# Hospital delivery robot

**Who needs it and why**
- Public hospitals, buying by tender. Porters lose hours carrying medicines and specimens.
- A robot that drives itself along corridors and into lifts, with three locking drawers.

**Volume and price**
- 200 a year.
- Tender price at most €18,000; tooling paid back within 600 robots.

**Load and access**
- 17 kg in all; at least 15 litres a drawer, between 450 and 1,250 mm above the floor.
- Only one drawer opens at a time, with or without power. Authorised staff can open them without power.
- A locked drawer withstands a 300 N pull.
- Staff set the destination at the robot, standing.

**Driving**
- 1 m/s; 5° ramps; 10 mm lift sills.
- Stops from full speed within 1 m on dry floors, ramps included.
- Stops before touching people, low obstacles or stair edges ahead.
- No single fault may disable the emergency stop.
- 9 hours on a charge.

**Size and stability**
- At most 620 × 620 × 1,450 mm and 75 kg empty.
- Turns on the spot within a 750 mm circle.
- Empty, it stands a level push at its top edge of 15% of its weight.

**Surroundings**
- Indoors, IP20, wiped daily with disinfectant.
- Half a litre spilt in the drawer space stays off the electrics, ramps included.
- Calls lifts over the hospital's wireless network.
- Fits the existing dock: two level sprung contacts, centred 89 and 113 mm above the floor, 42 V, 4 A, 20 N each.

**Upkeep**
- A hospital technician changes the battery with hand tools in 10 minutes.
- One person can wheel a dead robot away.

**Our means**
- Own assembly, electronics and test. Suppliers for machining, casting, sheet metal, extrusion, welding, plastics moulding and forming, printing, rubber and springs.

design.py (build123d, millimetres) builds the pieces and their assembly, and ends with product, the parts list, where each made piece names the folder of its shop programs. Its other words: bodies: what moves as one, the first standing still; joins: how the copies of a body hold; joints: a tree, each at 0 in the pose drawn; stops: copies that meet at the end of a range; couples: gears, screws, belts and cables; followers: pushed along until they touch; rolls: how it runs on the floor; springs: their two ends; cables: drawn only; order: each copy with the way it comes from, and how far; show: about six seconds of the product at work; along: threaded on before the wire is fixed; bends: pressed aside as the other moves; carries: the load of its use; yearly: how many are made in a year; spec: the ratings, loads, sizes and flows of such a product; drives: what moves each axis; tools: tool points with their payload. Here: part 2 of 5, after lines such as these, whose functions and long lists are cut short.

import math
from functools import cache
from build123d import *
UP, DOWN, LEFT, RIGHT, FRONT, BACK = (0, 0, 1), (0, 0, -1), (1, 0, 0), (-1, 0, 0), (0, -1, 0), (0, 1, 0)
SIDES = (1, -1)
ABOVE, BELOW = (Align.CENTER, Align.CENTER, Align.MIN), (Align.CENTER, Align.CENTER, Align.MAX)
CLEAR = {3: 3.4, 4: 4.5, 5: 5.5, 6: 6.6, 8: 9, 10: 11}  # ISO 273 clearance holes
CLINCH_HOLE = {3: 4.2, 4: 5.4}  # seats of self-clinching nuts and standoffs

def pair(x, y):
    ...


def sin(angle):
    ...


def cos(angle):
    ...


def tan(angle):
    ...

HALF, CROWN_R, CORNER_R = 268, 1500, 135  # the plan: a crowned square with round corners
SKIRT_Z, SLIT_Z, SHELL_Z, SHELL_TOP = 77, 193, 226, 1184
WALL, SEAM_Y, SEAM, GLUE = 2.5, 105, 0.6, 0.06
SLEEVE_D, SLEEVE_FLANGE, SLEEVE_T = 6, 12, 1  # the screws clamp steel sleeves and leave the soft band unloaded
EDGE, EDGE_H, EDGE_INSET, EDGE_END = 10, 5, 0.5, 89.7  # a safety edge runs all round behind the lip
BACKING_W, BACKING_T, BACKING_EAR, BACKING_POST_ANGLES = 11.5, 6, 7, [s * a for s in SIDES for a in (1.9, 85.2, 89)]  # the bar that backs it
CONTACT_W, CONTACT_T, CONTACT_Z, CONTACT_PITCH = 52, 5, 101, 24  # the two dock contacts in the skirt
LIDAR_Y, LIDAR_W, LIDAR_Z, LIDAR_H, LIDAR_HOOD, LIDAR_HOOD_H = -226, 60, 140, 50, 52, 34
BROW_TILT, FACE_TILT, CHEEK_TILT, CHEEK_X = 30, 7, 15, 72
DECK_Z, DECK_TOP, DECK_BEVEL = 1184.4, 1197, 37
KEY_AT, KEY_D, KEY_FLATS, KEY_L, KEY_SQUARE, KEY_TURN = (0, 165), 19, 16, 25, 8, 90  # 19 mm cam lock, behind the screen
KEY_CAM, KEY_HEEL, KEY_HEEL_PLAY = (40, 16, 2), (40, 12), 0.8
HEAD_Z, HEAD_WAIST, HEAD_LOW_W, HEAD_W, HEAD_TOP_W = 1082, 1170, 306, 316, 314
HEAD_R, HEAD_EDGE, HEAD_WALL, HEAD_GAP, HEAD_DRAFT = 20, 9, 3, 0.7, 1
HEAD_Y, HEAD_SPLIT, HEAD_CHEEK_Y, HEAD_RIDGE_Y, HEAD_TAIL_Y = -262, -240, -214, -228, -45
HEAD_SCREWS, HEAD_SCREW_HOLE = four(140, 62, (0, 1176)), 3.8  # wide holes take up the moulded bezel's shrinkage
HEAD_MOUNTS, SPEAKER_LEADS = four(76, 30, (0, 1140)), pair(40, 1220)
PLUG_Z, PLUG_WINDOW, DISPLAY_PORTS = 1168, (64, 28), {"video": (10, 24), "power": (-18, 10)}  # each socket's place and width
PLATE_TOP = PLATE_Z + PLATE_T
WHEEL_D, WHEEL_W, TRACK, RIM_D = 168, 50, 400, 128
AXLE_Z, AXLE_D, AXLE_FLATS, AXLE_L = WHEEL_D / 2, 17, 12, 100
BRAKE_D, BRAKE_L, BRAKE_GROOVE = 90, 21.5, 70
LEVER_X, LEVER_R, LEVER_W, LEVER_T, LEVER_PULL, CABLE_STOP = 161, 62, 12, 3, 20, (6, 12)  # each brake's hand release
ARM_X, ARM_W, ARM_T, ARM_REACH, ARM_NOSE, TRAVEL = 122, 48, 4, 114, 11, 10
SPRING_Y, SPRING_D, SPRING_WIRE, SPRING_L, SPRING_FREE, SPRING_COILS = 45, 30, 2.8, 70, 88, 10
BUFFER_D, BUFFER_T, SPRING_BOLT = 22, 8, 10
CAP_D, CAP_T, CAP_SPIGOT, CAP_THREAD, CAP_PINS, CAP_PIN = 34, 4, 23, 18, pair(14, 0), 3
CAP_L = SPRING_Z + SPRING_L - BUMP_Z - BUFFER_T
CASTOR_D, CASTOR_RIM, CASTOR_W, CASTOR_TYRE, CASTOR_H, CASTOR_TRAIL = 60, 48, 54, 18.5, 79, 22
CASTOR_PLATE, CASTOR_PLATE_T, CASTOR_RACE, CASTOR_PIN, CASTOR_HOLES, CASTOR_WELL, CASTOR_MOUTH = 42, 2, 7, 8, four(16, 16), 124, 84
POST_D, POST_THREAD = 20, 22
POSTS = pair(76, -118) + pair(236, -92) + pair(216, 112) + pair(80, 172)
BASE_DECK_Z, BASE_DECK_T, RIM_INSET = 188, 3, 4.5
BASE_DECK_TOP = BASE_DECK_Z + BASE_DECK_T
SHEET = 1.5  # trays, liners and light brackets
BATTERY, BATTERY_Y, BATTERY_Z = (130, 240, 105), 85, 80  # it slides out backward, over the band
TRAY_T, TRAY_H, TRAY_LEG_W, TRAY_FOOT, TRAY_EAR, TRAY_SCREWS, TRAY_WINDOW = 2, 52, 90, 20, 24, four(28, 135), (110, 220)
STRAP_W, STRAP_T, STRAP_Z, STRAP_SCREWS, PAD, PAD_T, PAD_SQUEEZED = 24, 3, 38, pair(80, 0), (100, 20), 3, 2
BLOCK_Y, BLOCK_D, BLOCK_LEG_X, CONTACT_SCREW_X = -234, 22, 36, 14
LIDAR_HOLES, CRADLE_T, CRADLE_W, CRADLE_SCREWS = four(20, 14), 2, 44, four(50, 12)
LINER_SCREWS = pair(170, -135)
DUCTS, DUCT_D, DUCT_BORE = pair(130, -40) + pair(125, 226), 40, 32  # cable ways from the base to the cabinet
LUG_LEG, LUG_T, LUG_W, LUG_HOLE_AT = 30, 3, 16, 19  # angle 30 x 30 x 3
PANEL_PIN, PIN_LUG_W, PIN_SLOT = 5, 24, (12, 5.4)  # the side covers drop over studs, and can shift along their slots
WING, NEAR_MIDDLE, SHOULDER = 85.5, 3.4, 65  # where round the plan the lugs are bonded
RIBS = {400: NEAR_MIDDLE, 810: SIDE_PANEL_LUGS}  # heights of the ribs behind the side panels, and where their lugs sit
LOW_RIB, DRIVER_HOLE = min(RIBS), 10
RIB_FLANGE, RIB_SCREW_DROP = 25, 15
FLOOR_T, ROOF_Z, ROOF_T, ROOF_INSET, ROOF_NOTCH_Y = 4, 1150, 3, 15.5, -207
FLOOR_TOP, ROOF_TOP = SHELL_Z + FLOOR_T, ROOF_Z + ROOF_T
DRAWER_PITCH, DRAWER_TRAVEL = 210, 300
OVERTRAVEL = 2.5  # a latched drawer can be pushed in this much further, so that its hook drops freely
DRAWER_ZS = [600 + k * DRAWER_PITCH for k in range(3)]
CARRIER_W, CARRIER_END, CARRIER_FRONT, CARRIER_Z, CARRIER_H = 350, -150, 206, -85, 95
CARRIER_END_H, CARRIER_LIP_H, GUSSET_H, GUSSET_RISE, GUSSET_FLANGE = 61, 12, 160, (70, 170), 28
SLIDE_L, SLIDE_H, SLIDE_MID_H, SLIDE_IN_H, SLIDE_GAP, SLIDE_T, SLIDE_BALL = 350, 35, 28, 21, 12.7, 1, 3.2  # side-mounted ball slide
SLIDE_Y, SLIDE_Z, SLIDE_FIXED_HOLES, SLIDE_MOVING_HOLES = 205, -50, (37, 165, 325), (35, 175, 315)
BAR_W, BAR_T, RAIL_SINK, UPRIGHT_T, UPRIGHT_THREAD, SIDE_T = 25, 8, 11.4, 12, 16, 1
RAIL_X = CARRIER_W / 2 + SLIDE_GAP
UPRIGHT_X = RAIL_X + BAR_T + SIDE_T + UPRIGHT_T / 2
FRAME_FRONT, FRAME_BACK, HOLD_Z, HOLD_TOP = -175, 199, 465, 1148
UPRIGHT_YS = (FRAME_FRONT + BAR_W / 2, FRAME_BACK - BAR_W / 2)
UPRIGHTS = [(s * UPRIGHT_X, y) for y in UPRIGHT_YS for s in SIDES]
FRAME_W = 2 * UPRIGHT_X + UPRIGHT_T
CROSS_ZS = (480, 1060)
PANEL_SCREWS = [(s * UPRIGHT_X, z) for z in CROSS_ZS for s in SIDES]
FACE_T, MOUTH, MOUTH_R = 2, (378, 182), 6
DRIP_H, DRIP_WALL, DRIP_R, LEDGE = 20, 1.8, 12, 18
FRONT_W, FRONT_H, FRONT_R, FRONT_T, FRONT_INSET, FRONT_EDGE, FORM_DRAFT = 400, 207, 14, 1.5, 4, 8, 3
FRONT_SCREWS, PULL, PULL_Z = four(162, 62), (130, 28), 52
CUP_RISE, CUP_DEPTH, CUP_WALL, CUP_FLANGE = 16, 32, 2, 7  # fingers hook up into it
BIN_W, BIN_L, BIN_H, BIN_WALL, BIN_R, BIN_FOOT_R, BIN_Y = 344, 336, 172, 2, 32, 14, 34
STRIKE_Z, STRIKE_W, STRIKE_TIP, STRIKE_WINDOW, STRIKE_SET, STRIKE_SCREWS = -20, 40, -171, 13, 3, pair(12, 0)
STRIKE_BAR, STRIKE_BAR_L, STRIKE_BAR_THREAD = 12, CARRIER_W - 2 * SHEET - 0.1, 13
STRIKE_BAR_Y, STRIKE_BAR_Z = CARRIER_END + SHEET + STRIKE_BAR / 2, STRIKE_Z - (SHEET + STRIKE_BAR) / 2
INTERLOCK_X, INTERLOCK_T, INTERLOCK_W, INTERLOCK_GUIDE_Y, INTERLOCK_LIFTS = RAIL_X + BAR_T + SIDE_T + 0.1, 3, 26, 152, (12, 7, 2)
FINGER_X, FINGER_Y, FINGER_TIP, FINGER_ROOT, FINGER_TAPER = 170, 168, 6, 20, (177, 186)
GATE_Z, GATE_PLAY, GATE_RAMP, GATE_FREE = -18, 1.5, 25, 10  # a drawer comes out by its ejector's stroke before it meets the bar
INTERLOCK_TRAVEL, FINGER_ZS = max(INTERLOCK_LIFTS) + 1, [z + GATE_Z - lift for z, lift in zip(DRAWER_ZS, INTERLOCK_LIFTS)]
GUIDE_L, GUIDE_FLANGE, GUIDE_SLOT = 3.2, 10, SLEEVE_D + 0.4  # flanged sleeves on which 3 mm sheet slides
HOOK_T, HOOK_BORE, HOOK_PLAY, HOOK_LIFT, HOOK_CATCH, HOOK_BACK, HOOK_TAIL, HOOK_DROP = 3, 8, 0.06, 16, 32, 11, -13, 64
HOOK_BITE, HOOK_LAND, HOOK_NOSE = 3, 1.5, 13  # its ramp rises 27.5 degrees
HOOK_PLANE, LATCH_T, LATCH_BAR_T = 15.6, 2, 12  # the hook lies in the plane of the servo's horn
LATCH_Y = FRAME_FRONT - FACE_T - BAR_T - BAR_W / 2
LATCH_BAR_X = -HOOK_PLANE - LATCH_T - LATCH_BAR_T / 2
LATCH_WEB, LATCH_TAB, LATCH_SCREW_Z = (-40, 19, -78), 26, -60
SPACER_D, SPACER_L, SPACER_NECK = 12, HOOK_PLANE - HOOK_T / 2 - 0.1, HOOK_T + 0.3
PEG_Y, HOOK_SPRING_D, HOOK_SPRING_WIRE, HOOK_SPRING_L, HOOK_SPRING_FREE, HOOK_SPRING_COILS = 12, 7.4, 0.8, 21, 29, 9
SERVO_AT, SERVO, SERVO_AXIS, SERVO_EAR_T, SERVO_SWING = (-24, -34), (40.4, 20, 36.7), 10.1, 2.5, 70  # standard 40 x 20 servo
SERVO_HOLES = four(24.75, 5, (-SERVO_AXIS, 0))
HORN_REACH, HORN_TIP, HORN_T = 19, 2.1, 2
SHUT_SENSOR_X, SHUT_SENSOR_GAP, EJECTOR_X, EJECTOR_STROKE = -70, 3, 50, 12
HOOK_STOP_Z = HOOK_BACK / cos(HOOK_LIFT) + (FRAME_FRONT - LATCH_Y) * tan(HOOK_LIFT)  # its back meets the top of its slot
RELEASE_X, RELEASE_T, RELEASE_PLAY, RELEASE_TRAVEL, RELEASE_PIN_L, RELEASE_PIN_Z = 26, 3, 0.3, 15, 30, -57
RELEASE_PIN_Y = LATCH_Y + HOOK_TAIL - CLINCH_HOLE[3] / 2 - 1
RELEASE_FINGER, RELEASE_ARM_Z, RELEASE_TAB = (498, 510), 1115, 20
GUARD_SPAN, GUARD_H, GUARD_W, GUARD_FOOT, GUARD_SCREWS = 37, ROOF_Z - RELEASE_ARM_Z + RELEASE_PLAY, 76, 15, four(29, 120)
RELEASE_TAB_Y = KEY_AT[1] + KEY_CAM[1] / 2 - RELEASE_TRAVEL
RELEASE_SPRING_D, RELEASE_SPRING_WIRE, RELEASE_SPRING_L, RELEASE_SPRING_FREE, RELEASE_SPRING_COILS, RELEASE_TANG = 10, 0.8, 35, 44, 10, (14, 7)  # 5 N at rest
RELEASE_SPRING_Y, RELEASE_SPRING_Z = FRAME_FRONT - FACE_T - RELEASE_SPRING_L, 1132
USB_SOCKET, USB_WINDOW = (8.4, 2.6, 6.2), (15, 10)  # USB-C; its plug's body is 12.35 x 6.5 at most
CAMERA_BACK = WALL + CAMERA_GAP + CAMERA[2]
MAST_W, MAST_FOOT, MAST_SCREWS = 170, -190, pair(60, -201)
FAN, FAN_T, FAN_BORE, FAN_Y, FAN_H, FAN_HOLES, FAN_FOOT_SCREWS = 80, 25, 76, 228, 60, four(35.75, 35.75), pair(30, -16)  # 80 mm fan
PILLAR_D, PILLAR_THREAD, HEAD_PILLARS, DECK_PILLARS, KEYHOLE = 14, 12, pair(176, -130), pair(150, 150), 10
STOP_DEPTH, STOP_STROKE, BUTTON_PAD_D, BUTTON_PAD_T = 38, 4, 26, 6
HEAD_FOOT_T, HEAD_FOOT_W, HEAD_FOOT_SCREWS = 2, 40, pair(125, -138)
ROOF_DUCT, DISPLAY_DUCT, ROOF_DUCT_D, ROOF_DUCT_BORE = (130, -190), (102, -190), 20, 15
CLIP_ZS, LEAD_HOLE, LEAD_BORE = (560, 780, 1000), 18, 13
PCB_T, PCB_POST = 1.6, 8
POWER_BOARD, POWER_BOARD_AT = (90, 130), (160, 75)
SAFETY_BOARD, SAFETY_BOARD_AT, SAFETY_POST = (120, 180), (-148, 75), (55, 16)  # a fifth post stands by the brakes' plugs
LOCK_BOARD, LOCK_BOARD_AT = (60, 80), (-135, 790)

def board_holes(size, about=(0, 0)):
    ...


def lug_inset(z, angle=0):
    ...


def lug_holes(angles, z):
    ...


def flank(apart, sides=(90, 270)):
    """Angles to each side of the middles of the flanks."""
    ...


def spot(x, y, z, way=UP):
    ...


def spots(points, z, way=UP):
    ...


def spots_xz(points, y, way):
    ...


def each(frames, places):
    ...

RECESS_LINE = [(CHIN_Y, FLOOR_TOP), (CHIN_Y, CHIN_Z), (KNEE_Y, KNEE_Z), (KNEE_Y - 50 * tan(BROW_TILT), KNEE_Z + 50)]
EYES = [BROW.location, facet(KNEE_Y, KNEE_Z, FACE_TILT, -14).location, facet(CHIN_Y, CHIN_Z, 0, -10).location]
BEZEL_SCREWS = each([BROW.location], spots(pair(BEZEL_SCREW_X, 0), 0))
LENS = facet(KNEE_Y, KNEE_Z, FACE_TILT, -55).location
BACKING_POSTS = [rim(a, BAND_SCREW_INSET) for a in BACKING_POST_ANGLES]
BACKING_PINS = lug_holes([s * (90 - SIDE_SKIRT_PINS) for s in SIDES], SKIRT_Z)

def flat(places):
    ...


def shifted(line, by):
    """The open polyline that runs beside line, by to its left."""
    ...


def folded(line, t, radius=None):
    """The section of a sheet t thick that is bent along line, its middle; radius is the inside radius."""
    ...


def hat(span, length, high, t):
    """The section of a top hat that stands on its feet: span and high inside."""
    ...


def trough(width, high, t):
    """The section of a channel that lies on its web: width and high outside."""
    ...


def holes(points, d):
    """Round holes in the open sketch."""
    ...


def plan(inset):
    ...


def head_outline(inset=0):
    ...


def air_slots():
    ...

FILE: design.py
def make_stop_rubber():
    with BuildPart() as ring:
        Cylinder(BUFFER_D / 2, BUFFER_T, align=ABOVE)
        Hole(SPRING_BOLT / 2 + 0.2)
    return ring.part


def make_spring_cap():
    """Screwed down its bolt, it sets the preload; its spigot guides the spring and carries the bump stop."""
    with BuildPart() as cap:
        Cylinder(CAP_D / 2, CAP_T, align=ABOVE)
        Cylinder(CAP_SPIGOT / 2, CAP_L, align=BELOW)
        chamfer(cap.edges().group_by(Axis.Z)[0] + cap.edges().group_by(Axis.Z)[-1], 0.5)
        Hole(SPRING_BOLT / 2)
        with Locations(*CAP_PINS):
            Hole(CAP_PIN / 2)  # for a pin spanner
        with Locations((0, 0, CAP_T - CAP_THREAD)):
            Cylinder(CLEAR[SPRING_BOLT] / 2, CAP_L, align=BELOW, mode=Mode.SUBTRACT)
    return cap.part


def tube(outside, inside, length, edge=0):
    with BuildPart() as piece:
        Cylinder(outside / 2, length, align=ABOVE)
        if edge:
            chamfer(piece.edges().filter_by(GeomType.CIRCLE), edge)
        Hole(inside / 2)
    return piece.part


def make_wheel_spring():
    return tube(SPRING_D, SPRING_D - 2 * SPRING_WIRE, SPRING_L)


def tapped_hole(d, deep):
    """A blind thread under the open places, with the tap drill's run-on."""
    pitch = {4: 0.7, 6: 1, 8: 1.25}[d]
    Cylinder(d / 2, deep, align=BELOW, mode=Mode.SUBTRACT)
    Cylinder({4: 3.3, 6: 5, 8: 6.8}[d] / 2, deep + 3 * pitch, align=BELOW, mode=Mode.SUBTRACT)


POST_L, RISER_L = BASE_DECK_Z - PLATE_TOP, SHELL_Z - BASE_DECK_TOP


def post(d, length, screw, deep):
    with BuildPart() as bar:
        Cylinder(d / 2, length, align=ABOVE)
        chamfer(bar.edges().filter_by(GeomType.CIRCLE), 0.5)
        with Locations(spot(0, 0, length), spot(0, 0, 0, DOWN)):
            tapped_hole(screw, deep)
    return bar.part


def make_base_post():
    return post(POST_D, POST_L, 8, POST_THREAD)


def make_riser():
    return tube(POST_D, CLEAR[8], RISER_L, 0.5)


TRAY_W, TRAY_END = BATTERY[0] + 1 + 2 * TRAY_T, BATTERY[1] / 2 + PAD_SQUEEZED
STRAP_PLACE = Plane((0, TRAY_END, STRAP_Z), x_dir=LEFT, z_dir=BACK).location


def make_battery_tray():
    """A trough on two legs. Ears turned in at its front stop the battery; ears turned out at its back take the strap."""
    x, bend, low, top = (TRAY_W - TRAY_T) / 2, BATTERY[1] / 2 - TRAY_T, TRAY_T + 3, TRAY_H - TRAY_T
    front, back, legs = -(BATTERY[1] + TRAY_T) / 2, TRAY_END - TRAY_T / 2, BATTERY_Z - PLATE_TOP
    with BuildPart() as tray:
        with BuildSketch(Plane.XZ), Locations((0, -TRAY_T)):
            add(trough(TRAY_W, TRAY_H, TRAY_T))
        extrude(amount=bend - 2, both=True)
        with BuildSketch(Plane.XY.offset(low)):
            for s in SIDES:
                add(folded([(s * (x - TRAY_EAR), front), (s * x, front), (s * x, back), (s * (x + TRAY_EAR), back)], TRAY_T))
        extrude(amount=top - low, dir=UP)
        with BuildSketch(Plane.YZ), Locations((0, -legs)):
            add(hat(BATTERY[1] + 2 * TRAY_T, BATTERY[1] + 4 * TRAY_T + 2 * TRAY_FOOT, legs - TRAY_T, TRAY_T))
        extrude(amount=TRAY_LEG_W / 2, both=True)
        with Locations(*TRAY_SCREWS):
            Hole(CLEAR[4] / 2)
        with Locations(*each([STRAP_PLACE], spots(STRAP_SCREWS, 0))):
            Hole(CLINCH_HOLE[4] / 2, TRAY_T)
    return tray.part


def make_battery_strap():
    with BuildPart() as strap:
        with BuildSketch():
            RectangleRounded(2 * STRAP_SCREWS[0][0] + 20, STRAP_W, 4)
            holes(STRAP_SCREWS, CLEAR[4])
        extrude(amount=STRAP_T)
    return strap.part


def make_battery_pad():
    with BuildPart() as pad:
        with BuildSketch():
            RectangleRounded(*PAD, 4)
        extrude(amount=PAD_T)
    return pad.part


def make_bumper_bar():
    """A horseshoe that backs the safety edge of one half, and holds the feet of the side skirts and the service cover."""
    brackets = lug_holes([NEAR_MIDDLE, -NEAR_MIDDLE], SKIRT_Z)
    with BuildPart() as bar:
        with BuildSketch():
            add(plan(EDGE_INSET + EDGE))
            add(plan(EDGE_INSET + EDGE + BACKING_W), mode=Mode.SUBTRACT)
            with Locations((0, -1)):
                Rectangle(4 * HALF, 2 * HALF, align=(Align.CENTER, Align.MIN), mode=Mode.SUBTRACT)
            with Locations(*BACKING_POSTS, *BACKING_PINS, *brackets):
                Circle(BACKING_EAR)
            holes(POSTS[2:4], POST_D + 2)
            holes(BACKING_POSTS, CLEAR[4])
            holes(BACKING_PINS, PANEL_PIN)
            holes(brackets, 4)
        extrude(amount=BACKING_T)
    return bar.part


def make_contact_block():
    """A bridge that holds one dock contact on top and one underneath."""
    high, thick = CONTACT_Z - PLATE_TOP, CONTACT_PITCH - CONTACT_T
    with BuildPart() as block:
        with Locations((0, 0, high)):
            Box(2 * BLOCK_LEG_X + 12, BLOCK_D, thick)
        with Locations(*pair(BLOCK_LEG_X, 0)):
            Box(12, BLOCK_D, high, align=ABOVE)
        fillet(block.edges().filter_by(Axis.Y).group_by(Axis.Z)[-1], 4)
        with Locations(*spots(pair(BLOCK_LEG_X, 0), 0, DOWN)):
            Hole(2.5, 10)  # for M4 inserts
        with Locations(*[spot(s * CONTACT_SCREW_X, t * 5, high + t * thick / 2, (0, 0, t)) for s in SIDES for t in SIDES]):
            Hole(2.5, 10)
    return block.part


CONTACT_REACH = HALF + BLOCK_Y + 0.5


def make_dock_contact():
    with BuildPart() as contact:
        with BuildSketch():
            with Locations((0, BLOCK_D / 2 + 2)):
                RectangleRounded(CONTACT_W, CONTACT_REACH + BLOCK_D / 2 + 2, 2, align=(Align.CENTER, Align.MAX))
            with Locations(*pair(CONTACT_SCREW_X, 0)):
                SlotCenterToCenter(10, CLEAR[4], rotation=90, mode=Mode.SUBTRACT)
        extrude(amount=CONTACT_T)
    return contact.part


def make_base_deck():
    with BuildPart() as deck:
        with BuildSketch():
            add(plan(RIM_INSET))
            with Locations((0, LIDAR_Y + LIDAR_W / 2 + 1)):
                RectangleRounded(LIDAR_W + 2, 2 * LIDAR_W, 3, align=(Align.CENTER, Align.MAX), mode=Mode.SUBTRACT)
            air_slots()
            holes(DUCTS, DUCT_D)
            holes(POSTS, CLEAR[8])
            holes(flat(AT["Skirt screw"] + AT["Cradle screw"]), CLEAR[4])
            holes(LINER_SCREWS, CLINCH_HOLE[4])
        extrude(amount=BASE_DECK_T)
    return deck.part


CRADLE_DROP = BASE_DECK_Z - LIDAR_Z


def make_lidar_cradle():
    with BuildPart() as cradle:
        with BuildSketch(Plane.XZ):
            add(hat(LIDAR_W + 6, 2 * CRADLE_SCREWS[0][0] + 20, CRADLE_DROP, CRADLE_T))
        extrude(amount=CRADLE_W / 2, both=True)
        with Locations(*CRADLE_SCREWS):
            Hole(CLINCH_HOLE[4] / 2)
        with Locations(*LIDAR_HOLES):
            Hole(CLEAR[3] / 2)
    return cradle.part


def make_shell_lug():
    """Bonded inside a cover. Its hole takes a clinch nut, or an M4 screw with room to line the seams up."""
    with BuildPart() as lug:
        with BuildSketch(Plane.YZ):
            Rectangle(LUG_LEG, LUG_T, align=Align.MIN)
            Rectangle(LUG_T, LUG_LEG, align=Align.MIN)
        extrude(amount=LUG_W / 2, both=True)
        with Locations((0, LUG_HOLE_AT, 0)):
            Hole(CLINCH_HOLE[4] / 2)
    return lug.part


def make_pin_lug():
    with BuildPart() as lug:
        with BuildSketch(Plane.YZ):
            add(folded([(LUG_LEG, LUG_T / 2), (LUG_T / 2, LUG_T / 2), (LUG_T / 2, LUG_LEG)], LUG_T))
        extrude(amount=PIN_LUG_W / 2, both=True)
        with BuildSketch(), Locations((0, LUG_HOLE_AT)):
            SlotOverall(*PIN_SLOT)
        extrude(amount=LUG_T, mode=Mode.SUBTRACT)
    return lug.part


BRACKET_NUT = spot(0, LUG_T, LUG_HOLE_AT, BACK)


def make_cover_bracket():
    with BuildPart() as bracket:
        add(make_shell_lug())
        with Locations(BRACKET_NUT):
            Hole(CLINCH_HOLE[4] / 2, LUG_T)
    return bracket.part


# ---------------------------------------------------------------- pieces: the cabinet


def make_cabinet_floor():
    with BuildPart() as floor:
        with BuildSketch():
            add(plan(RIM_INSET))
            air_slots()
            holes(DUCTS, DUCT_D)
            holes(POSTS, CLEAR[8])
            holes(UPRIGHTS, CLEAR[6])
            holes(flat(AT["Skirt screw"]), DRIVER_HOLE)  # a driver reaches the front skirt's screws
            holes(flat(AT["Floor nut"]), CLINCH_HOLE[4])
            holes(flat(AT["Floor standoff"]), CLINCH_HOLE[3])
        extrude(amount=FLOOR_T)
    return floor.part


def make_roof_plate():
    with BuildPart() as roof:
        with BuildSketch():
            add(plan(ROOF_INSET))
            with Locations((0, ROOF_NOTCH_Y)):
                RectangleRounded(HEAD_W + 6, 100, 5, align=(Align.CENTER, Align.MAX), mode=Mode.SUBTRACT)
            with Locations((RELEASE_X, RELEASE_TAB_Y + (RELEASE_TAB + RELEASE_TRAVEL) / 2)):  # its ends stop the release bar
                Rectangle(RELEASE_T + 2 * RELEASE_PLAY, RELEASE_TAB + RELEASE_TRAVEL + 0.2, mode=Mode.SUBTRACT)
            holes([ROOF_DUCT, DISPLAY_DUCT], ROOF_DUCT_D)
            holes(UPRIGHTS, CLEAR[6])
            with Locations(*HEAD_PILLARS):
                SlotCenterPoint((0, KEYHOLE / 2), (0, KEYHOLE), GUIDE_SLOT, mode=Mode.SUBTRACT)
                holes([(0, KEYHOLE)], GUIDE_FLANGE + 1)
            holes(DECK_PILLARS + flat(AT["Guard screw"]), CLEAR[4])
            holes(flat(AT["Roof nut"]), CLINCH_HOLE[4])
        extrude(amount=ROOF_T)
    return roof.part


UPRIGHT_L = ROOF_Z - FLOOR_TOP
UPRIGHT_SIDE_ZS = sorted([z + SLIDE_Z for z in DRAWER_ZS] + [z - RIB_SCREW_DROP for z in RIBS])


def make_upright():
    with BuildPart() as bar:
        Box(UPRIGHT_T, BAR_W, UPRIGHT_L, align=ABOVE)
        with Locations(spot(0, 0, UPRIGHT_L), spot(0, 0, 0, DOWN)):
            tapped_hole(6, UPRIGHT_THREAD)
        with Locations(*[spot(0, 0, z - FLOOR_TOP, LEFT) for z in UPRIGHT_SIDE_ZS], *[spot(0, 0, z - FLOOR_TOP, BACK) for z in CROSS_ZS]):
            Hole(2.5)
    return bar.part


FRAME_MIDDLE, FRAME_D = (FRAME_FRONT + FRAME_BACK) / 2, FRAME_BACK - FRAME_FRONT
RAIL_L = FRAME_D - 2


def make_slide_rail():
    with BuildPart() as rail:
        with Locations((FRAME_MIDDLE, 0)):
            Box(RAIL_L, BAR_W, BAR_T, align=ABOVE)
        with Locations(*[(y, 0, BAR_T) for y in UPRIGHT_YS]):
            CounterSinkHole(CLEAR[5] / 2, RAIL_SINK / 2, counter_sink_angle=90)
        with Locations(*[(SLIDE_Y - OVERTRAVEL - back, 0) for back in SLIDE_FIXED_HOLES], (INTERLOCK_GUIDE_Y, 0)):
            Hole(2)
    return rail.part


def make_cross_rail():
    with BuildPart() as rail:
        Box(FRAME_W, BAR_W, BAR_T, align=ABOVE)
        with Locations(*pair(UPRIGHT_X, 0)):
            Hole(CLEAR[5] / 2)
        with Locations((LATCH_BAR_X, 0)):
            Hole(2.5)
    return rail.part


LATCH_ZS = [z + STRIKE_Z for z in DRAWER_ZS]
LATCH_BAR_Z, LATCH_BAR_L = CROSS_ZS[0] - BAR_W / 2, CROSS_ZS[1] - CROSS_ZS[0] + BAR_W


def make_latch_rail():
    with BuildPart() as rail:
        Box(LATCH_BAR_T, BAR_W, LATCH_BAR_L, align=ABOVE)
        with Locations(*[spot(0, 0, z - LATCH_BAR_Z, BACK) for z in CROSS_ZS]):
            Hole(CLEAR[5] / 2)
        with Locations(*[spot(0, 0, z + down - LATCH_BAR_Z, LEFT) for z in LATCH_ZS for down in (0, LATCH_SCREW_Z)]):
            Hole(2.5)
    return rail.part


def make_side_liner():
    """Its ledge carries the drip tray. One liner serves both sides; on the left, the interlock's fingers reach through it."""
    with BuildPart() as liner:
        with BuildSketch(Plane.YZ.offset(FRAME_MIDDLE)):
            add(folded([(HOLD_TOP, SIDE_T / 2), (HOLD_Z + SIDE_T / 2, SIDE_T / 2), (HOLD_Z + SIDE_T / 2, LEDGE)], SIDE_T))
        extrude(amount=FRAME_D / 2, both=True)
        with Locations(*[(y, z + SLIDE_Z) for y in UPRIGHT_YS for z in DRAWER_ZS]):
            Hole(CLEAR[5] / 2)
        with BuildSketch():
            with Locations(*[(2 * FRAME_MIDDLE - FINGER_Y, z - 1) for z in FINGER_ZS]):
                RectangleRounded(2 * INTERLOCK_T + 3, FINGER_ROOT + INTERLOCK_TRAVEL + 2, 1, align=(Align.CENTER, Align.MIN))
            with Locations(*[(2 * FRAME_MIDDLE - INTERLOCK_GUIDE_Y, z + SLIDE_Z) for z in DRAWER_ZS]):
                Circle(CLEAR[4] / 2)
        extrude(amount=SIDE_T, mode=Mode.SUBTRACT)
    return liner.part


def make_interlock_bar():
    """The open drawer carries it; when that is shut, it falls back on its sleeves."""
    bend, x, y, (near, far) = FINGER_Y - INTERLOCK_T, INTERLOCK_X + INTERLOCK_T / 2, FINGER_Y + INTERLOCK_T / 2, FINGER_TAPER
    low, top = DRAWER_ZS[0] + SLIDE_Z - INTERLOCK_TRAVEL - 12, FINGER_ZS[-1] + FINGER_ROOT
    with BuildPart() as bar:
        with BuildSketch(Plane.YZ.offset(INTERLOCK_X)):
            with Locations((bend, low)):
                Rectangle(INTERLOCK_W, top - low, align=(Align.MAX, Align.MIN))
            with Locations(*[(INTERLOCK_GUIDE_Y, z + SLIDE_Z - INTERLOCK_TRAVEL / 2) for z in DRAWER_ZS]):
                SlotOverall(INTERLOCK_TRAVEL + SLEEVE_D, GUIDE_SLOT, rotation=90, mode=Mode.SUBTRACT)
        extrude(amount=INTERLOCK_T)
        with BuildSketch(*[Plane.XY.offset(z) for z in FINGER_ZS]):
            add(folded([(x, bend - 1), (x, y), (FINGER_X, y)], INTERLOCK_T))
        extrude(amount=FINGER_ROOT, dir=UP)
        with BuildSketch(Plane.XZ.offset(-y)), Locations(*[(0, z) for z in FINGER_ZS]):
            Polygon((FINGER_X, FINGER_TIP), (near, FINGER_TIP), (far, FINGER_ROOT), (FINGER_X, FINGER_ROOT), align=None)
        extrude(amount=INTERLOCK_T, both=True, mode=Mode.SUBTRACT)
    return bar.part


def drip_form(inset, top=DRIP_H):
    """The drip tray as one solid, drawn in by inset; it stands on z = 0."""
    with BuildPart() as form:
        with BuildSketch(Plane.XY.offset(top)):
            grow = (top - DRIP_H) * tan(FORM_DRAFT) - inset
            RectangleRounded(2 * (RAIL_X + BAR_T + grow) - 1, FRAME_D + 2 * grow - 1, DRIP_R + grow)
        extrude(amount=inset - top, taper=FORM_DRAFT)
        fillet(form.edges().group_by(Axis.Z)[0], 5 - inset)
    return form.part


def make_drip_tray():
    """It closes the hold underneath, and keeps 2.5 litres off the electrics."""
    with BuildPart() as tray:
        add(drip_form(0))
        add(drip_form(DRIP_WALL, DRIP_H + 1), mode=Mode.SUBTRACT)
    return tray.part


def make_side_rib():
    """It steadies a side panel on two studs; the lower ones carry the front and rear covers too. One rib serves both sides and both heights."""
    x = (FRAME_W + SHEET) / 2
    with BuildPart() as rib:
        with BuildSketch(Plane.XZ):
            add(folded([(x, -RIB_FLANGE), (x, -SHEET / 2), (HALF, -SHEET / 2)], SHEET))
        extrude(amount=FRAME_BACK, both=True)
        with BuildSketch():
            add(plan(lug_inset(max(RIBS)) + 1))
        extrude(amount=-RIB_FLANGE, mode=Mode.INTERSECT)
        with Locations(*[p for z in RIBS for p in lug_holes(flank(RIBS[z], [90]), z)]):
            Hole(PANEL_PIN / 2, SHEET)
        with Locations(*lug_holes(flank(90 - SHOULDER, [90]), LOW_RIB)):
            Hole(CLINCH_HOLE[4] / 2, SHEET)
        with Locations(*[spot(x + SHEET / 2, s * y, -RIB_SCREW_DROP, LEFT) for y in UPRIGHT_YS for s in SIDES]):
            Hole(CLEAR[5] / 2, SHEET)
    return rib.part


def release_notch(z0, z1):
    """A guide for the release bar, in the open sketch."""
    with Locations((RELEASE_X, z0 - RELEASE_PLAY)):
        Rectangle(RELEASE_T + 2 * RELEASE_PLAY, z1 - z0 + 2 * RELEASE_PLAY, align=(Align.CENTER, Align.MIN), mode=Mode.SUBTRACT)


def make_front_liner():
    with BuildPart() as liner:
        with BuildSketch():
            with Locations((0, HOLD_Z)):
                RectangleRounded(FRAME_W, HOLD_TOP - HOLD_Z, 3, align=(Align.CENTER, Align.MIN))
            with Locations(*[(0, z + HOOK_STOP_Z) for z in LATCH_ZS]):  # the hooks reach through here
                RectangleRounded(HOOK_T + 8, 27, 3, align=(Align.CENTER, Align.MAX), mode=Mode.SUBTRACT)
            release_notch(*RELEASE_FINGER)
            release_notch(RELEASE_ARM_Z, HOLD_TOP)
            holes([(SHUT_SENSOR_X, z + SLIDE_Z) for z in DRAWER_ZS], 8.5)
            holes([(EJECTOR_X, z + SLIDE_Z) for z in DRAWER_ZS], 12.5)
            holes(PANEL_SCREWS, CLEAR[5])
            holes([(LATCH_BAR_X, z) for z in CROSS_ZS], CLEAR[6])
            holes(board_holes(LOCK_BOARD, LOCK_BOARD_AT), CLINCH_HOLE[3])
        extrude(amount=FACE_T)
    return liner.part


def make_face_frame():
    with BuildPart() as frame:
        with BuildSketch():
            with Locations((0, HOLD_Z)):
                RectangleRounded(FRAME_W, HOLD_TOP - HOLD_Z, 3, align=(Align.CENTER, Align.MIN))
            with Locations(*[(0, z) for z in DRAWER_ZS]):
                RectangleRounded(*MOUTH, 1, mode=Mode.SUBTRACT)
            holes(PANEL_SCREWS, CLEAR[5])
        extrude(amount=FACE_T)
    return frame.part


def gate():
    """The way of an interlock finger along a carrier's side: a pocket, a funnel that takes it from any height, and a slot."""
    back, mouth, end = FINGER_Y + INTERLOCK_T + OVERTRAVEL + 1.5, FINGER_Y - GATE_FREE, FINGER_Y - DRAWER_TRAVEL
    floor, roof, top = GATE_Z - INTERLOCK_TRAVEL, GATE_Z + FINGER_TIP + GATE_PLAY, GATE_Z + FINGER_TIP + INTERLOCK_TRAVEL
    with BuildSketch() as way:
        Polygon((back, floor), (back, top), (mouth, top), (mouth - (top - roof) / tan(GATE_RAMP), roof), (end, roof), (end, GATE_Z), (mouth - (GATE_Z - floor) / tan(GATE_RAMP), GATE_Z), (mouth, floor), align=None)
        fillet(way.vertices(), 1)
    return way.sketch

def make_drawer_carrier():
    """Its sides rise to hold the front, and carry a pull in their own plane back to the strike's bar."""
    x, z, end, front = (CARRIER_W - SHEET) / 2, CARRIER_Z + SHEET / 2, CARRIER_END + SHEET / 2, CARRIER_FRONT - SHEET / 2
    low, side, top, bend = CARRIER_Z + 2 * SHEET + 2, CARRIER_Z + CARRIER_H, CARRIER_Z + GUSSET_H, CARRIER_FRONT - 2 * SHEET
    with BuildPart() as carrier:
        with BuildSketch(Plane.XZ.offset(-bend)), Locations((0, CARRIER_Z)):
            add(trough(CARRIER_W, CARRIER_H, SHEET))
        extrude(amount=bend - CARRIER_END - 2 * SHEET)
        with BuildSketch(*[Plane.YZ.offset(s * x) for s in SIDES]):
            Polygon((CARRIER_END - 1, low), (bend, low), (bend, top), (GUSSET_RISE[1], top), (GUSSET_RISE[0], side), (CARRIER_END - 1, side), align=None)
        extrude(amount=SHEET / 2, both=True)
        with BuildSketch(Plane.XY.offset(low)):
            for s in SIDES:
                add(folded([(s * x, bend - 1), (s * x, front), (s * (x - GUSSET_FLANGE), front)], SHEET))
        extrude(amount=top - low, dir=UP)
        for line, half in (([(end, CARRIER_Z + CARRIER_END_H), (end, z), (0, z)], x - 1.5 * SHEET), ([(0, z), (front, z), (front, CARRIER_Z + CARRIER_LIP_H)], x - GUSSET_FLANGE - 3)):
            with BuildSketch(Plane.YZ):
                add(folded(line, SHEET))
            extrude(amount=half, both=True)
        with BuildSketch(Plane.YZ.offset(x)):
            add(gate())
        extrude(amount=SHEET, both=True, mode=Mode.SUBTRACT)
        with Locations(*CARRIER_NUTS):
            Hole(CLINCH_HOLE[4] / 2, SHEET)
        with Locations(*spots_xz(FRONT_SCREWS, CARRIER_FRONT, BACK), *STRIKE_BAR_SCREWS):
            Hole(CLEAR[4] / 2, SHEET)
    return carrier.part


def bin_form(inset, top=BIN_H):
    """The bin as one solid, drawn in by inset; it stands on z = 0."""
    with BuildPart() as form:
        with BuildSketch(Plane.XY.offset(top)):
            grow = (top - BIN_H) * tan(FORM_DRAFT) - inset
            RectangleRounded(BIN_W + 2 * grow, BIN_L + 2 * grow, BIN_R + grow)
        extrude(amount=inset - top, taper=FORM_DRAFT)
        fillet(form.edges().group_by(Axis.Z)[0], BIN_FOOT_R - inset)
    return form.part


def make_drawer_bin():
    """It has no hole or seam, and is wiped out where it stands."""
    with BuildPart() as tub:
        add(bin_form(0))
        add(bin_form(BIN_WALL, BIN_H + 1), mode=Mode.SUBTRACT)
    return tub.part


FRONT_Y = CARRIER_FRONT + FRONT_T


def front_form(inset, back=0):
    """A drawer's front as one solid, drawn in by inset; its face follows the plan."""
    with BuildPart() as form:
        with BuildSketch(Plane.XZ.offset(back - FRONT_Y)):
            grow = back * tan(FORM_DRAFT) - inset
            RectangleRounded(FRONT_W + 2 * grow, FRONT_H + 2 * grow, FRONT_R + grow)
        extrude(amount=FRONT_Y - back - HALF, taper=FORM_DRAFT)
        with BuildSketch():
            add(plan(FRONT_INSET + inset))
        extrude(amount=FRONT_H, both=True, mode=Mode.INTERSECT)
        face = form.faces().filter_by(lambda f: f.normal_at().Y > 0.5)
        fillet([e for e in face.edges() if sum(e in f.edges() for f in face) == 1], FRONT_EDGE - inset)
    return form.part


def make_drawer_front():
    with BuildPart() as front:
        add(front_form(0, -GLUE))
        add(front_form(WALL, 1), mode=Mode.SUBTRACT)
        with BuildSketch(Plane.XZ.offset(-HALF)), Locations((0, PULL_Z)):
            SlotOverall(*PULL)  # fingers hook in here
        extrude(amount=20, mode=Mode.SUBTRACT)
    return front.part


def cup_outline(grow):
    with BuildSketch() as outline, Locations((0, PULL_Z + CUP_RISE / 2)):
        RectangleRounded(PULL[0] + 2 * grow, PULL[1] + CUP_RISE + 2 * grow, PULL[1] / 2 + grow)
    return outline.sketch


def cup_form(grow):
    """The room in the pull's cup, grown all round."""
    with BuildPart() as form:
        with BuildSketch(Plane.XZ.offset(-HALF)):
            add(cup_outline(grow + 0.5))
        extrude(amount=CUP_DEPTH + grow, taper=FORM_DRAFT)
        fillet(form.edges().group_by(Axis.Y)[0], 6 + grow)
    return form.part


def behind_front(depth):
    with BuildPart() as room:
        with BuildSketch():
            add(plan(FRONT_INSET + WALL + GLUE + depth))
        extrude(amount=FRONT_H, both=True)
    return room.part


def make_pull_cup():
    """Bonded all round behind the pull, it closes the hollow front."""
    with BuildPart() as cup:
        with BuildSketch(Plane.XZ.offset(-HALF)):
            add(cup_outline(CUP_FLANGE))
        extrude(amount=CUP_DEPTH)
        add(behind_front(CUP_WALL), mode=Mode.SUBTRACT)
        add(cup_form(CUP_WALL))
        add(behind_front(0), mode=Mode.INTERSECT)
        add(cup_form(0), mode=Mode.SUBTRACT)
    return cup.part


def make_drawer_plate():
    with BuildPart() as plate:
        with BuildSketch():
            RectangleRounded(FRONT_W, FRONT_H, FRONT_R)
            holes(FRONT_SCREWS, CLINCH_HOLE[4])
        extrude(amount=FRONT_T)
    return plate.part


def make_strike():
    """Its slots set how far the latched drawer squeezes its seal."""
    with BuildPart() as strike:
        with BuildSketch():
            with Locations((0, STRIKE_TIP - STRIKE_BAR_Y)):
                RectangleRounded(STRIKE_W, STRIKE_BAR_Y - STRIKE_TIP + 7.5, 3, align=(Align.CENTER, Align.MIN))
            with Locations((0, LATCH_Y + HOOK_CATCH - 0.1 - STRIKE_BAR_Y)):
                RectangleRounded(HOOK_T + 8, STRIKE_WINDOW, 1, align=(Align.CENTER, Align.MIN), mode=Mode.SUBTRACT)
            with Locations(*STRIKE_SCREWS):
                SlotCenterToCenter(STRIKE_SET, CLEAR[4], rotation=90, mode=Mode.SUBTRACT)
        extrude(amount=SHEET)
    return strike.part


def make_strike_bar():
    with BuildPart() as bar:
        Box(STRIKE_BAR_L, STRIKE_BAR, STRIKE_BAR)
        with Locations(*[spot(s * STRIKE_BAR_L / 2, 0, 0, (s, 0, 0)) for s in SIDES]):
            tapped_hole(4, STRIKE_BAR_THREAD)
        with Locations(*STRIKE_SCREWS):
            Hole(2)
    return bar.part


def make_latch_hook():
    """The pull of a locked drawer runs through its pivot; the ramp on its nose rides over the strike."""
    c, top, half = HOOK_CATCH, HOOK_BACK, HOOK_T / 2
    with BuildPart() as hook:
        with BuildSketch() as outline:
            Polygon((HOOK_TAIL, top), (HOOK_TAIL, -HOOK_DROP), (HOOK_TAIL + 5, -HOOK_DROP), (-2, -16), (8, -7), (16, 2.5), (c, 2.5),
                    (c, -HOOK_BITE), (c + HOOK_LAND, -HOOK_BITE), (c + HOOK_NOSE, HOOK_BITE), (c + HOOK_NOSE, top), align=None)
            fillet(outline.vertices().filter_by(lambda v: v.X < c), 2)
            with Locations((PEG_Y, top)):
                Rectangle(2 * half, 5, align=(Align.CENTER, Align.MIN))  # the spring's peg
            Circle(HOOK_BORE / 2, mode=Mode.SUBTRACT)
        extrude(amount=HOOK_T)
    return hook.part


RELEASE_PINS = [(RELEASE_PIN_Y, z + RELEASE_PIN_Z) for z in LATCH_ZS]


def make_release_bar():
    """Its leg hangs before the hooks' tails; its arm slides in the guard under the roof, and a tab on it stands between the arm and the heel of the key's cam."""
    (low, high), top, tab, tab_top = RELEASE_FINGER, ROOF_Z - RELEASE_PLAY, RELEASE_TAB_Y + RELEASE_TAB, DECK_TOP - KEY_L + 3
    leg = RELEASE_PIN_Y + 11
    with BuildPart() as bar:
        with BuildSketch() as outline:
            Polygon((leg - 20, low), (FRAME_FRONT + 5, low), (FRAME_FRONT + 5, high), (leg, high), (leg, RELEASE_ARM_Z), (tab, RELEASE_ARM_Z),
                    (tab, tab_top), (RELEASE_TAB_Y, tab_top), (RELEASE_TAB_Y, top), (leg - 23, top), align=None)
            fillet(outline.vertices().filter_by(lambda v: v.X <= leg), 5)
            holes(RELEASE_PINS, CLINCH_HOLE[3])
            with Locations((RELEASE_SPRING_Y, RELEASE_SPRING_Z)):  # its spring lies in a window, on a tang, and bears on the front liner
                Rectangle(RELEASE_SPRING_L + RELEASE_TANG[0] + 2, RELEASE_SPRING_D + 3, align=(Align.MIN, Align.CENTER), mode=Mode.SUBTRACT)
                Rectangle(*RELEASE_TANG, align=(Align.MIN, Align.CENTER))
        extrude(amount=RELEASE_T)
    return bar.part


def make_release_guard():
    """It shuts the release bar off from the hold, and carries its arm. Its feet lie on the front liner and the face frame until they are screwed up to the roof."""
    with BuildPart() as guard:
        with BuildSketch(Plane.XZ):
            add(hat(GUARD_SPAN, GUARD_W, GUARD_H, SHEET))
        extrude(amount=FRAME_D / 2 - 0.5, both=True)
        with BuildSketch(), Locations(*pair((GUARD_W - GUARD_FOOT) / 2, 0)):
            RectangleRounded(GUARD_FOOT, FRAME_D + 2 * FACE_T + 4, 2)
        extrude(amount=SHEET)
        with Locations(*GUARD_SCREWS):
            Hole(CLINCH_HOLE[4] / 2)
    return guard.part


def make_key_cam():
    """Its arm draws the release bar back. Its heel drives the bar home again, and while the key is out it stands behind the bar's tab and blocks it."""
    (reach, wide, thick), (heel_reach, heel_wide) = KEY_CAM, KEY_HEEL
    tail = RELEASE_TAB_Y + RELEASE_TAB - KEY_AT[1] + KEY_HEEL_PLAY + heel_wide
    with BuildPart() as cam:
        with BuildSketch() as outline:
            with Locations((-tail, -wide / 2)):
                Rectangle(tail + reach, wide, align=Align.MIN)
                Rectangle(heel_wide, wide / 2 + heel_reach, align=Align.MIN)
            fillet(outline.vertices(), 3)
            RectangleRounded(KEY_SQUARE + 0.1, KEY_SQUARE + 0.1, 0.5, mode=Mode.SUBTRACT)
        extrude(amount=thick)
    return cam.part


def make_release_spring():
    return tube(RELEASE_SPRING_D, RELEASE_SPRING_D - 2 * RELEASE_SPRING_WIRE, RELEASE_SPRING_L)


def make_hook_spacer():
    with BuildPart() as spacer:
        Cylinder(SPACER_D / 2, SPACER_L, align=ABOVE)
        Cylinder((HOOK_BORE - HOOK_PLAY) / 2, SPACER_L + SPACER_NECK, align=ABOVE)
        chamfer(spacer.edges().group_by(Axis.Z)[0] + spacer.edges().group_by(Axis.Z)[-1], 0.3)
        Hole(CLEAR[5] / 2)
    return spacer.part


def make_hook_spring():
    return tube(HOOK_SPRING_D, HOOK_SPRING_D - 2 * HOOK_SPRING_WIRE, HOOK_SPRING_L)


TAB_Z = HOOK_BACK + HOOK_SPRING_L
SERVO_PLACE = Plane((0, *SERVO_AT), x_dir=UP, z_dir=LEFT).location


def make_latch_bracket():
    front, back, low = LATCH_WEB
    with BuildPart() as bracket:
        with BuildSketch(Plane.XZ.offset(-front)):
            add(folded([(-LATCH_T / 2, low), (-LATCH_T / 2, TAB_Z + LATCH_T / 2), (LATCH_TAB, TAB_Z + LATCH_T / 2)], LATCH_T))
        extrude(amount=front - back)
        with BuildSketch(Plane(SERVO_PLACE)):
            with Locations((-SERVO_AXIS, 0)):
                RectangleRounded(SERVO[0] + 0.6, SERVO[1] + 0.6, 0.5)
            with Locations(*SERVO_HOLES):
                Circle(CLEAR[3] / 2)
        with BuildSketch(Plane.YZ), Locations((0, 0), (0, LATCH_SCREW_Z)):
            Circle(CLEAR[5] / 2)
        extrude(amount=-LATCH_T, mode=Mode.SUBTRACT)
        with Locations((HOOK_PLANE, PEG_Y, TAB_Z + LATCH_T)):  # the peg that guides the spring
            Hole(CLINCH_HOLE[4] / 2, LATCH_T)
    return bracket.part


def make_camera_mast():
    line = shifted(RECESS_LINE, -CAMERA_BACK - SHEET / 2)
    foot = FLOOR_TOP + SHEET / 2
    with BuildPart() as mast:
        with BuildSketch(Plane.YZ):
            add(folded([(MAST_FOOT, foot), (line[0][0], foot), *line[1:3], (line[2][0] - 46 * sin(BROW_TILT), line[2][1] + 46 * cos(BROW_TILT))], SHEET))
        extrude(amount=MAST_W / 2, both=True)
        with Locations(*AT["Camera screw"]):
            Hole(CLEAR[3] / 2, SHEET)
        with Locations(*each(BEZEL_SCREWS, [Pos(0, 0, -CAMERA_BACK)])):
            Hole(CLINCH_HOLE[3] / 2, SHEET)
        with Locations(*spots(MAST_SCREWS, FLOOR_TOP + SHEET)):
            Hole(CLEAR[4] / 2, SHEET)
        for eye in (*EYES, LENS):  # the plugs go in from behind
            with BuildSketch(Plane(eye).offset(-CAMERA_BACK)):
                RectangleRounded(*USB_WINDOW, 2)
            extrude(amount=-SHEET, mode=Mode.SUBTRACT)
    return mast.part


def make_fan_bracket():
    with BuildPart() as bracket:
        with BuildSketch(Plane.YZ):
            add(folded([(-28, SHEET / 2), (-SHEET / 2, SHEET / 2), (-SHEET / 2, FAN_H + FAN / 2 + 4)], SHEET))
        extrude(amount=FAN / 2 + 4, both=True)
        with BuildSketch(Plane.XZ), Locations((0, FAN_H)):
            Circle(FAN_BORE / 2)
            with Locations(*FAN_HOLES):
                Circle(CLINCH_HOLE[4] / 2)
        extrude(amount=SHEET, mode=Mode.SUBTRACT)
        with Locations(*FAN_FOOT_SCREWS):
            Hole(CLEAR[4] / 2)
    return bracket.part


DECK_UNDER = DECK_TOP - WALL
PILLAR_L = DECK_UNDER - HEAD_FOOT_T - ROOF_TOP


def make_deck_pillar():
    return post(PILLAR_D, PILLAR_L, 4, PILLAR_THREAD)


def make_button_pad():
    """A blow on the stop button goes through it to the roof plate."""
    with BuildPart() as pad:
        Cylinder(BUTTON_PAD_D / 2, BUTTON_PAD_T, align=ABOVE)
    return pad.part


def make_screen_plate():
    with BuildPart() as plate:
        with BuildSketch():
            add(head_outline(HEAD_WALL + 0.5))
            holes(HEAD_SCREWS, HEAD_SCREW_HOLE)
            holes(HEAD_MOUNTS, CLINCH_HOLE[4])
            holes(SPEAKER_LEADS, LEAD_HOLE)
            with Locations((0, PLUG_Z)):
                RectangleRounded(*PLUG_WINDOW, 4, mode=Mode.SUBTRACT)
        extrude(amount=HEAD_FOOT_T)
    return plate.part


def make_screen_bracket():
    (x, back), y, z = HEAD_PILLARS[0], HEAD_SPLIT + HEAD_FOOT_T / 2, DECK_UNDER - HEAD_FOOT_T / 2
    with BuildPart() as bracket:
        with BuildSketch(Plane.YZ):
            add(folded([(back, z), (y, z), (y, HEAD_MOUNTS[0][1] - 10)], HEAD_FOOT_T))
        extrude(amount=HEAD_MOUNTS[0][0] + 12, both=True)
        with BuildSketch(Plane.XY.offset(z)), Locations((0, back)):
            RectangleRounded(2 * x + 20, HEAD_FOOT_W, 8)
        extrude(amount=HEAD_FOOT_T / 2, both=True)
        with Locations(*spots_xz(HEAD_MOUNTS, HEAD_SPLIT + HEAD_FOOT_T, BACK), *spots(HEAD_FOOT_SCREWS, DECK_UNDER)):
            Hole(CLEAR[4] / 2, HEAD_FOOT_T)
        with Locations(*spots(HEAD_PILLARS, DECK_UNDER)):
            Hole(2, HEAD_FOOT_T)  # for M4 clinch studs
        with BuildSketch(Plane.XZ.offset(-HEAD_SPLIT)), Locations((0, PLUG_Z)):
            RectangleRounded(*PLUG_WINDOW, 4)
        extrude(amount=-HEAD_FOOT_T, mode=Mode.SUBTRACT)
    return bracket.part


def circuit_board(size):
    with BuildPart() as board:
        with BuildSketch():
            Rectangle(*size)
            holes(board_holes(size), 3.2)
        extrude(amount=PCB_T)
    return board.part


def make_power_board():
    return circuit_board(POWER_BOARD)


def make_safety_board():
    return circuit_board(SAFETY_BOARD)


def make_lock_board():
    return circuit_board(LOCK_BOARD)


# ---------------------------------------------------------------- bought units

STATOR_D, STATOR_W, STATOR_SLOTS, MAGNETS, MAGNET_T = 108, 28, 27, 30, 3  # hub motor
HUB_BEARING, HUB_BEARING_AT = (AXLE_D, 40, 12), 16  # 6203-2RS
AXLE_SHOULDER = TRACK / 2 - ARM_X - ARM_W / 2


def make_hub_stator():
    """The fixed axle with its wound stator; the leads run out through the axle."""
    with BuildPart() as stator:
        with BuildSketch():
            Circle(STATOR_D / 2)
            with PolarLocations(STATOR_D / 2 - 11, STATOR_SLOTS):
                SlotOverall(18, 5, mode=Mode.SUBTRACT)
        extrude(amount=STATOR_W / 2 - 2, both=True)
        with Locations((0, 0, -AXLE_L)):
            Cylinder(AXLE_D / 2, AXLE_L + HUB_BEARING_AT + HUB_BEARING[2], align=ABOVE)
            with Locations(*pair(AXLE_FLATS / 2 + 5, 0)):
                Box(10, 20, AXLE_L - AXLE_SHOULDER, align=ABOVE, mode=Mode.SUBTRACT)
            Cylinder(3.5, AXLE_L - 12, align=ABOVE, mode=Mode.SUBTRACT)
        Cylinder(11, 2 * HUB_BEARING_AT)
    return stator.part


def make_hub_winding():
    with BuildPart() as winding:
        with BuildSketch(), PolarLocations(STATOR_D / 2 - 11, STATOR_SLOTS):
            SlotOverall(17.6, 4.6)
        extrude(amount=STATOR_W / 2, both=True)
        with Locations(*[spot(0, 0, s * (STATOR_W / 2 - 2), (0, 0, s)) for s in SIDES]):
            add(tube(STATOR_D - 3, STATOR_D - 41, 5))  # end turns
    return winding.part


def make_hub_encoder():
    with BuildPart() as encoder:
        with Locations((0, 0, STATOR_W / 2 - 2)):
            add(tube(56, 22, 3))
    return encoder.part


def make_hub_brake():
    """Springs clamp a disc that turns with the shell, until its coil or its lever lifts them."""
    thick, wide = CABLE_STOP
    with BuildPart() as brake:
        with Locations((0, 0, TRACK / 2 - LEVER_X + 1 - AXLE_SHOULDER)):
            add(tube(BRAKE_D, AXLE_D, BRAKE_L, 1))
        with Locations(*pair((BRAKE_D - thick) / 2, 8)):  # a cable stop for either hand
            Box(thick, LEVER_R - 2, wide, align=(Align.CENTER, Align.MIN, Align.CENTER))
        with Locations(spot(0, LEVER_R, 0, LEFT)):
            Hole(1.5)
        with Locations((0, 0, -LEVER_T / 2 - 0.1)):
            add(tube(BRAKE_D + 1, BRAKE_GROOVE, LEVER_T + 0.2), mode=Mode.SUBTRACT)
    return brake.part


def make_brake_lever():
    """Turned either way, its ring rides up on balls and lifts the brake; the brake's springs turn it back."""
    with BuildPart() as lever:
        with BuildSketch():
            Circle(BRAKE_D / 2 - 1)
            SlotCenterPoint((0, LEVER_R / 2), (0, LEVER_R), LEVER_W)
            holes([(0, 0)], BRAKE_GROOVE + 0.2)
            holes([(0, LEVER_R)], 5)  # for the cable's nipple
        extrude(amount=LEVER_T / 2, both=True)
    return lever.part


def make_hub_shell():
    r, inner, seat = RIM_D / 2, STATOR_D / 2 + 0.6 + MAGNET_T, HUB_BEARING[1] / 2
    edge, nose = WHEEL_W / 2 - 2, HUB_BEARING_AT + HUB_BEARING[2]
    outside = [(r, edge), (r - 8, edge), (seat + 10, nose + 3)]
    inside = [(seat, nose), (seat, HUB_BEARING_AT), (seat + 10, HUB_BEARING_AT + 2), (seat + 12, edge), (inner, edge - 5)]
    with BuildPart() as shell:
        with BuildSketch(Plane.XZ):
            Polygon((0, nose + 3), (0, nose + 0.5), (seat - 3, nose + 0.5), (seat - 3, nose), *inside, *[(x, -z) for x, z in inside[::-1]], (seat - 3, -nose), (seat - 3, -nose - 3),
                    *[(x, -z) for x, z in outside[::-1]], *outside, align=None)
        revolve(axis=Axis.Z)
        with Locations((0, 0, edge)), PolarLocations(r - 4, 6):
            Cylinder(3, 2, align=ABOVE)  # the cover's screws
    return shell.part


def make_hub_magnets():
    with BuildPart() as ring:
        with BuildSketch():
            Circle(STATOR_D / 2 + 0.6 + MAGNET_T)
            Circle(STATOR_D / 2 + 0.6, mode=Mode.SUBTRACT)
            with PolarLocations(STATOR_D / 2 + 1, MAGNETS):
                Rectangle(3, 1.2, mode=Mode.SUBTRACT)
        extrude(amount=STATOR_W / 2 - 2, both=True)
    return ring.part


def make_hub_bearing():
    return tube(HUB_BEARING[1], AXLE_D + 0.04, HUB_BEARING[2], 0.6)


def make_tyre():
    with BuildPart() as tyre:
        Cylinder(WHEEL_D / 2, WHEEL_W)
        fillet(tyre.edges().filter_by(GeomType.CIRCLE), 9)
        Hole(RIM_D / 2)
        with Locations(*[(0, 0, s * 7 - 1.25) for s in SIDES]):
            add(tube(WHEEL_D + 2, WHEEL_D - 4, 2.5), mode=Mode.SUBTRACT)
    return tyre.part


CASTOR_AXLE = CASTOR_D / 2 - CASTOR_H


def make_castor_plate():
    with BuildPart() as mount:
        with BuildSketch():
            RectangleRounded(CASTOR_PLATE, CASTOR_PLATE, 4)
            holes(CASTOR_HOLES, 5)
        extrude(amount=-CASTOR_PLATE_T)
        Cylinder(15, CASTOR_PLATE_T + CASTOR_RACE, align=BELOW)  # ball race
        Cylinder(CASTOR_PIN / 2, 36, align=BELOW)
    return mount.part


def make_castor_hood():
    gap = CASTOR_W - 2 * CASTOR_TYRE
    with BuildPart() as hood:
        with BuildSketch(Plane.XZ), Locations((CASTOR_TRAIL, CASTOR_AXLE)):
            Circle(CASTOR_D / 2 + 3)
            Rectangle(3 * CASTOR_D, 3 * CASTOR_D, rotation=35, align=(Align.CENTER, Align.MAX), mode=Mode.SUBTRACT)
        extrude(amount=CASTOR_W / 2 - 0.5, both=True)
        with Locations((0, 0, -CASTOR_PLATE_T - CASTOR_RACE - 0.2)):
            Cylinder(gap / 2 + 1.5, CASTOR_D / 2, align=BELOW)
        with Locations(spot(CASTOR_TRAIL, 0, CASTOR_AXLE, BACK)):
            Cylinder(18, gap)
            with Locations(*[(0, 0, s * (CASTOR_W + gap) / 4) for s in SIDES]):
                Cylinder(CASTOR_D / 2 + 1, CASTOR_TYRE, mode=Mode.SUBTRACT)
            Cylinder(3, CASTOR_W - 8)
        Cylinder(CASTOR_PIN / 2 + 0.1, 36.2, align=BELOW, mode=Mode.SUBTRACT)
    return hood.part


def make_castor_wheel():
    with BuildPart() as wheel:
        with Locations((0, 0, CASTOR_W / 2)):
            Cylinder(CASTOR_RIM / 2, CASTOR_TYRE - 0.3, align=BELOW)
            Cylinder(0.36 * CASTOR_D, 1.5, align=BELOW, mode=Mode.SUBTRACT)
            Cylinder(7, 3, align=BELOW)
        with Locations((0, 0, (CASTOR_W - CASTOR_TYRE) / 2)):  # a rib keys the tyre
            Cylinder(CASTOR_RIM / 2 + 1.5, 4)
        Cylinder(3.1, CASTOR_W - 7.8, mode=Mode.SUBTRACT)
    return wheel.part


def make_castor_tyre():
    with BuildPart() as tyre:
        with Locations((0, 0, CASTOR_W / 2)):
            Cylinder(CASTOR_D / 2, CASTOR_TYRE - 0.3, align=BELOW)
        fillet(tyre.edges().filter_by(GeomType.CIRCLE), 2.5)
        Hole(CASTOR_RIM / 2)
        add(make_castor_wheel(), mode=Mode.SUBTRACT)
    return tyre.part


def slide_channel(height, web, lip, turned, back, front):
    low = min(web, lip)
    with BuildPart() as rail:
        with BuildSketch(Plane.YZ.offset(back)):
            with Locations((0, low)):
                Rectangle(height, abs(lip - web), align=(Align.CENTER, Align.MIN))
            with Locations((0, low + (SLIDE_T if web < lip else -SLIDE_T))):
                Rectangle(height - 2 * SLIDE_T - 2 * turned, abs(lip - web), align=(Align.CENTER, Align.MIN), mode=Mode.SUBTRACT)
            with Locations((0, (web + lip) / 2)):
                Rectangle(height - 2 * SLIDE_T, abs(lip - web) - 2 * SLIDE_T, mode=Mode.SUBTRACT)
        extrude(amount=front - back)
    return rail.part


def ball_rows(x, outer, inner):
    return Locations(*[spot(x, s * (outer + inner - 2 * SLIDE_T) / 4, 7.6, LEFT) for s in SIDES])


def make_slide_outer():
    with BuildPart() as rail:
        add(slide_channel(SLIDE_H, 0, SLIDE_GAP - 1.8, 1.5, -SLIDE_L, 0))
        with ball_rows(-SLIDE_L / 2, SLIDE_H, SLIDE_MID_H):
            Cylinder(SLIDE_BALL / 2 + 0.05, SLIDE_L + 1, mode=Mode.SUBTRACT)
        with Locations((SLIDE_T / 2 - SLIDE_L, 0, 0)):
            Box(SLIDE_T, SLIDE_H / 3, SLIDE_GAP - 3, align=ABOVE)  # the stop at the back
        with Locations(*[(-x, 0) for x in SLIDE_FIXED_HOLES]):
            Hole(CLEAR[4] / 2)
    return rail.part


def make_slide_middle():
    with BuildPart() as rail:
        add(slide_channel(SLIDE_MID_H, 3.4, SLIDE_GAP - 1.4, 1.5, SLIDE_T - SLIDE_L, -1))
        with Locations(*[(-x, 0) for x in SLIDE_FIXED_HOLES]):
            Hole(5)
        for at, outer, inner in ((0.74, SLIDE_H, SLIDE_MID_H), (0.26, SLIDE_MID_H, SLIDE_IN_H)):
            with ball_rows(-at * SLIDE_L, outer, inner):
                Cylinder(SLIDE_BALL / 2, 0.44 * SLIDE_L)
    return rail.part


def make_slide_inner():
    with BuildPart() as rail:
        add(slide_channel(SLIDE_IN_H, SLIDE_GAP, 5.2, 0, SLIDE_T - SLIDE_L, 0))
        with ball_rows(-SLIDE_L / 2, SLIDE_MID_H, SLIDE_IN_H):
            Cylinder(SLIDE_BALL / 2 + 0.05, SLIDE_L + 1, mode=Mode.SUBTRACT)
        with Locations(*[(-x, 0) for x in SLIDE_MOVING_HOLES]):
            Hole(CLEAR[4] / 2)
    return rail.part


def make_servo_case():
    with BuildPart() as case:
        with Locations((-SERVO_AXIS, 0, 10)):
            Box(*SERVO, align=BELOW)
        fillet(case.edges().filter_by(Axis.Z), 1)
        with BuildSketch():
            with Locations((-SERVO_AXIS, 0)):
                RectangleRounded(54.5, SERVO[1], 1.6)
            holes(SERVO_HOLES, 4.4)
        extrude(amount=SERVO_EAR_T)
        with Locations((0, 0, 11.6)):
            Cylinder(6.5, 1.6, align=BELOW)
            Hole(3.05, 8)
    return case.part


def make_servo_horn():
    with BuildPart() as horn:
        with Locations((0, 0, HOOK_PLANE + HORN_T / 2)):
            Cylinder(2.95, 12.8, align=BELOW)
            Cylinder(4.15, 4.8, align=BELOW)
        with BuildSketch(Plane.XY.offset(HOOK_PLANE)):
            SlotCenterPoint(((HORN_REACH - HORN_TIP) / 2, 0), (HORN_REACH - HORN_TIP, 0), 2 * HORN_TIP)
        extrude(amount=HORN_T / 2, both=True)
    return horn.part


def make_shut_sensor():
    with BuildPart() as sensor:
        with Locations((0, 0, CARRIER_END - FRAME_FRONT - SHUT_SENSOR_GAP)):
            Cylinder(4, 40, align=BELOW)
    return sensor.part


def make_ejector_body():
    with BuildPart() as body:
        with Locations((0, 0, 11)):
            Cylinder(6, 36, align=BELOW)
            Hole(3.05, 34)
    return body.part


def make_ejector_pin():
    with BuildPart() as pin:
        with Locations((0, 0, CARRIER_END - FRAME_FRONT)):
            Cylinder(3, CARRIER_END - FRAME_FRONT + 20, align=BELOW)
        fillet(pin.edges().group_by(Axis.Z)[-1], 1)
    return pin.part


def cased(size, r, ears=(), d=4, t=3):
    """A unit in a case that stands on z = 0, with a flange t thick out to its screw holes."""
    with BuildPart() as unit:
        with BuildSketch():
            RectangleRounded(*size[:2], r)
        extrude(amount=size[2])
        if ears:
            with BuildSketch():
                RectangleRounded(*(max(2 * max(p[k] for p in ears) + 3 * d, size[k]) for k in (0, 1)), r)
                holes(ears, CLEAR[d])
            extrude(amount=t)
    return unit.part
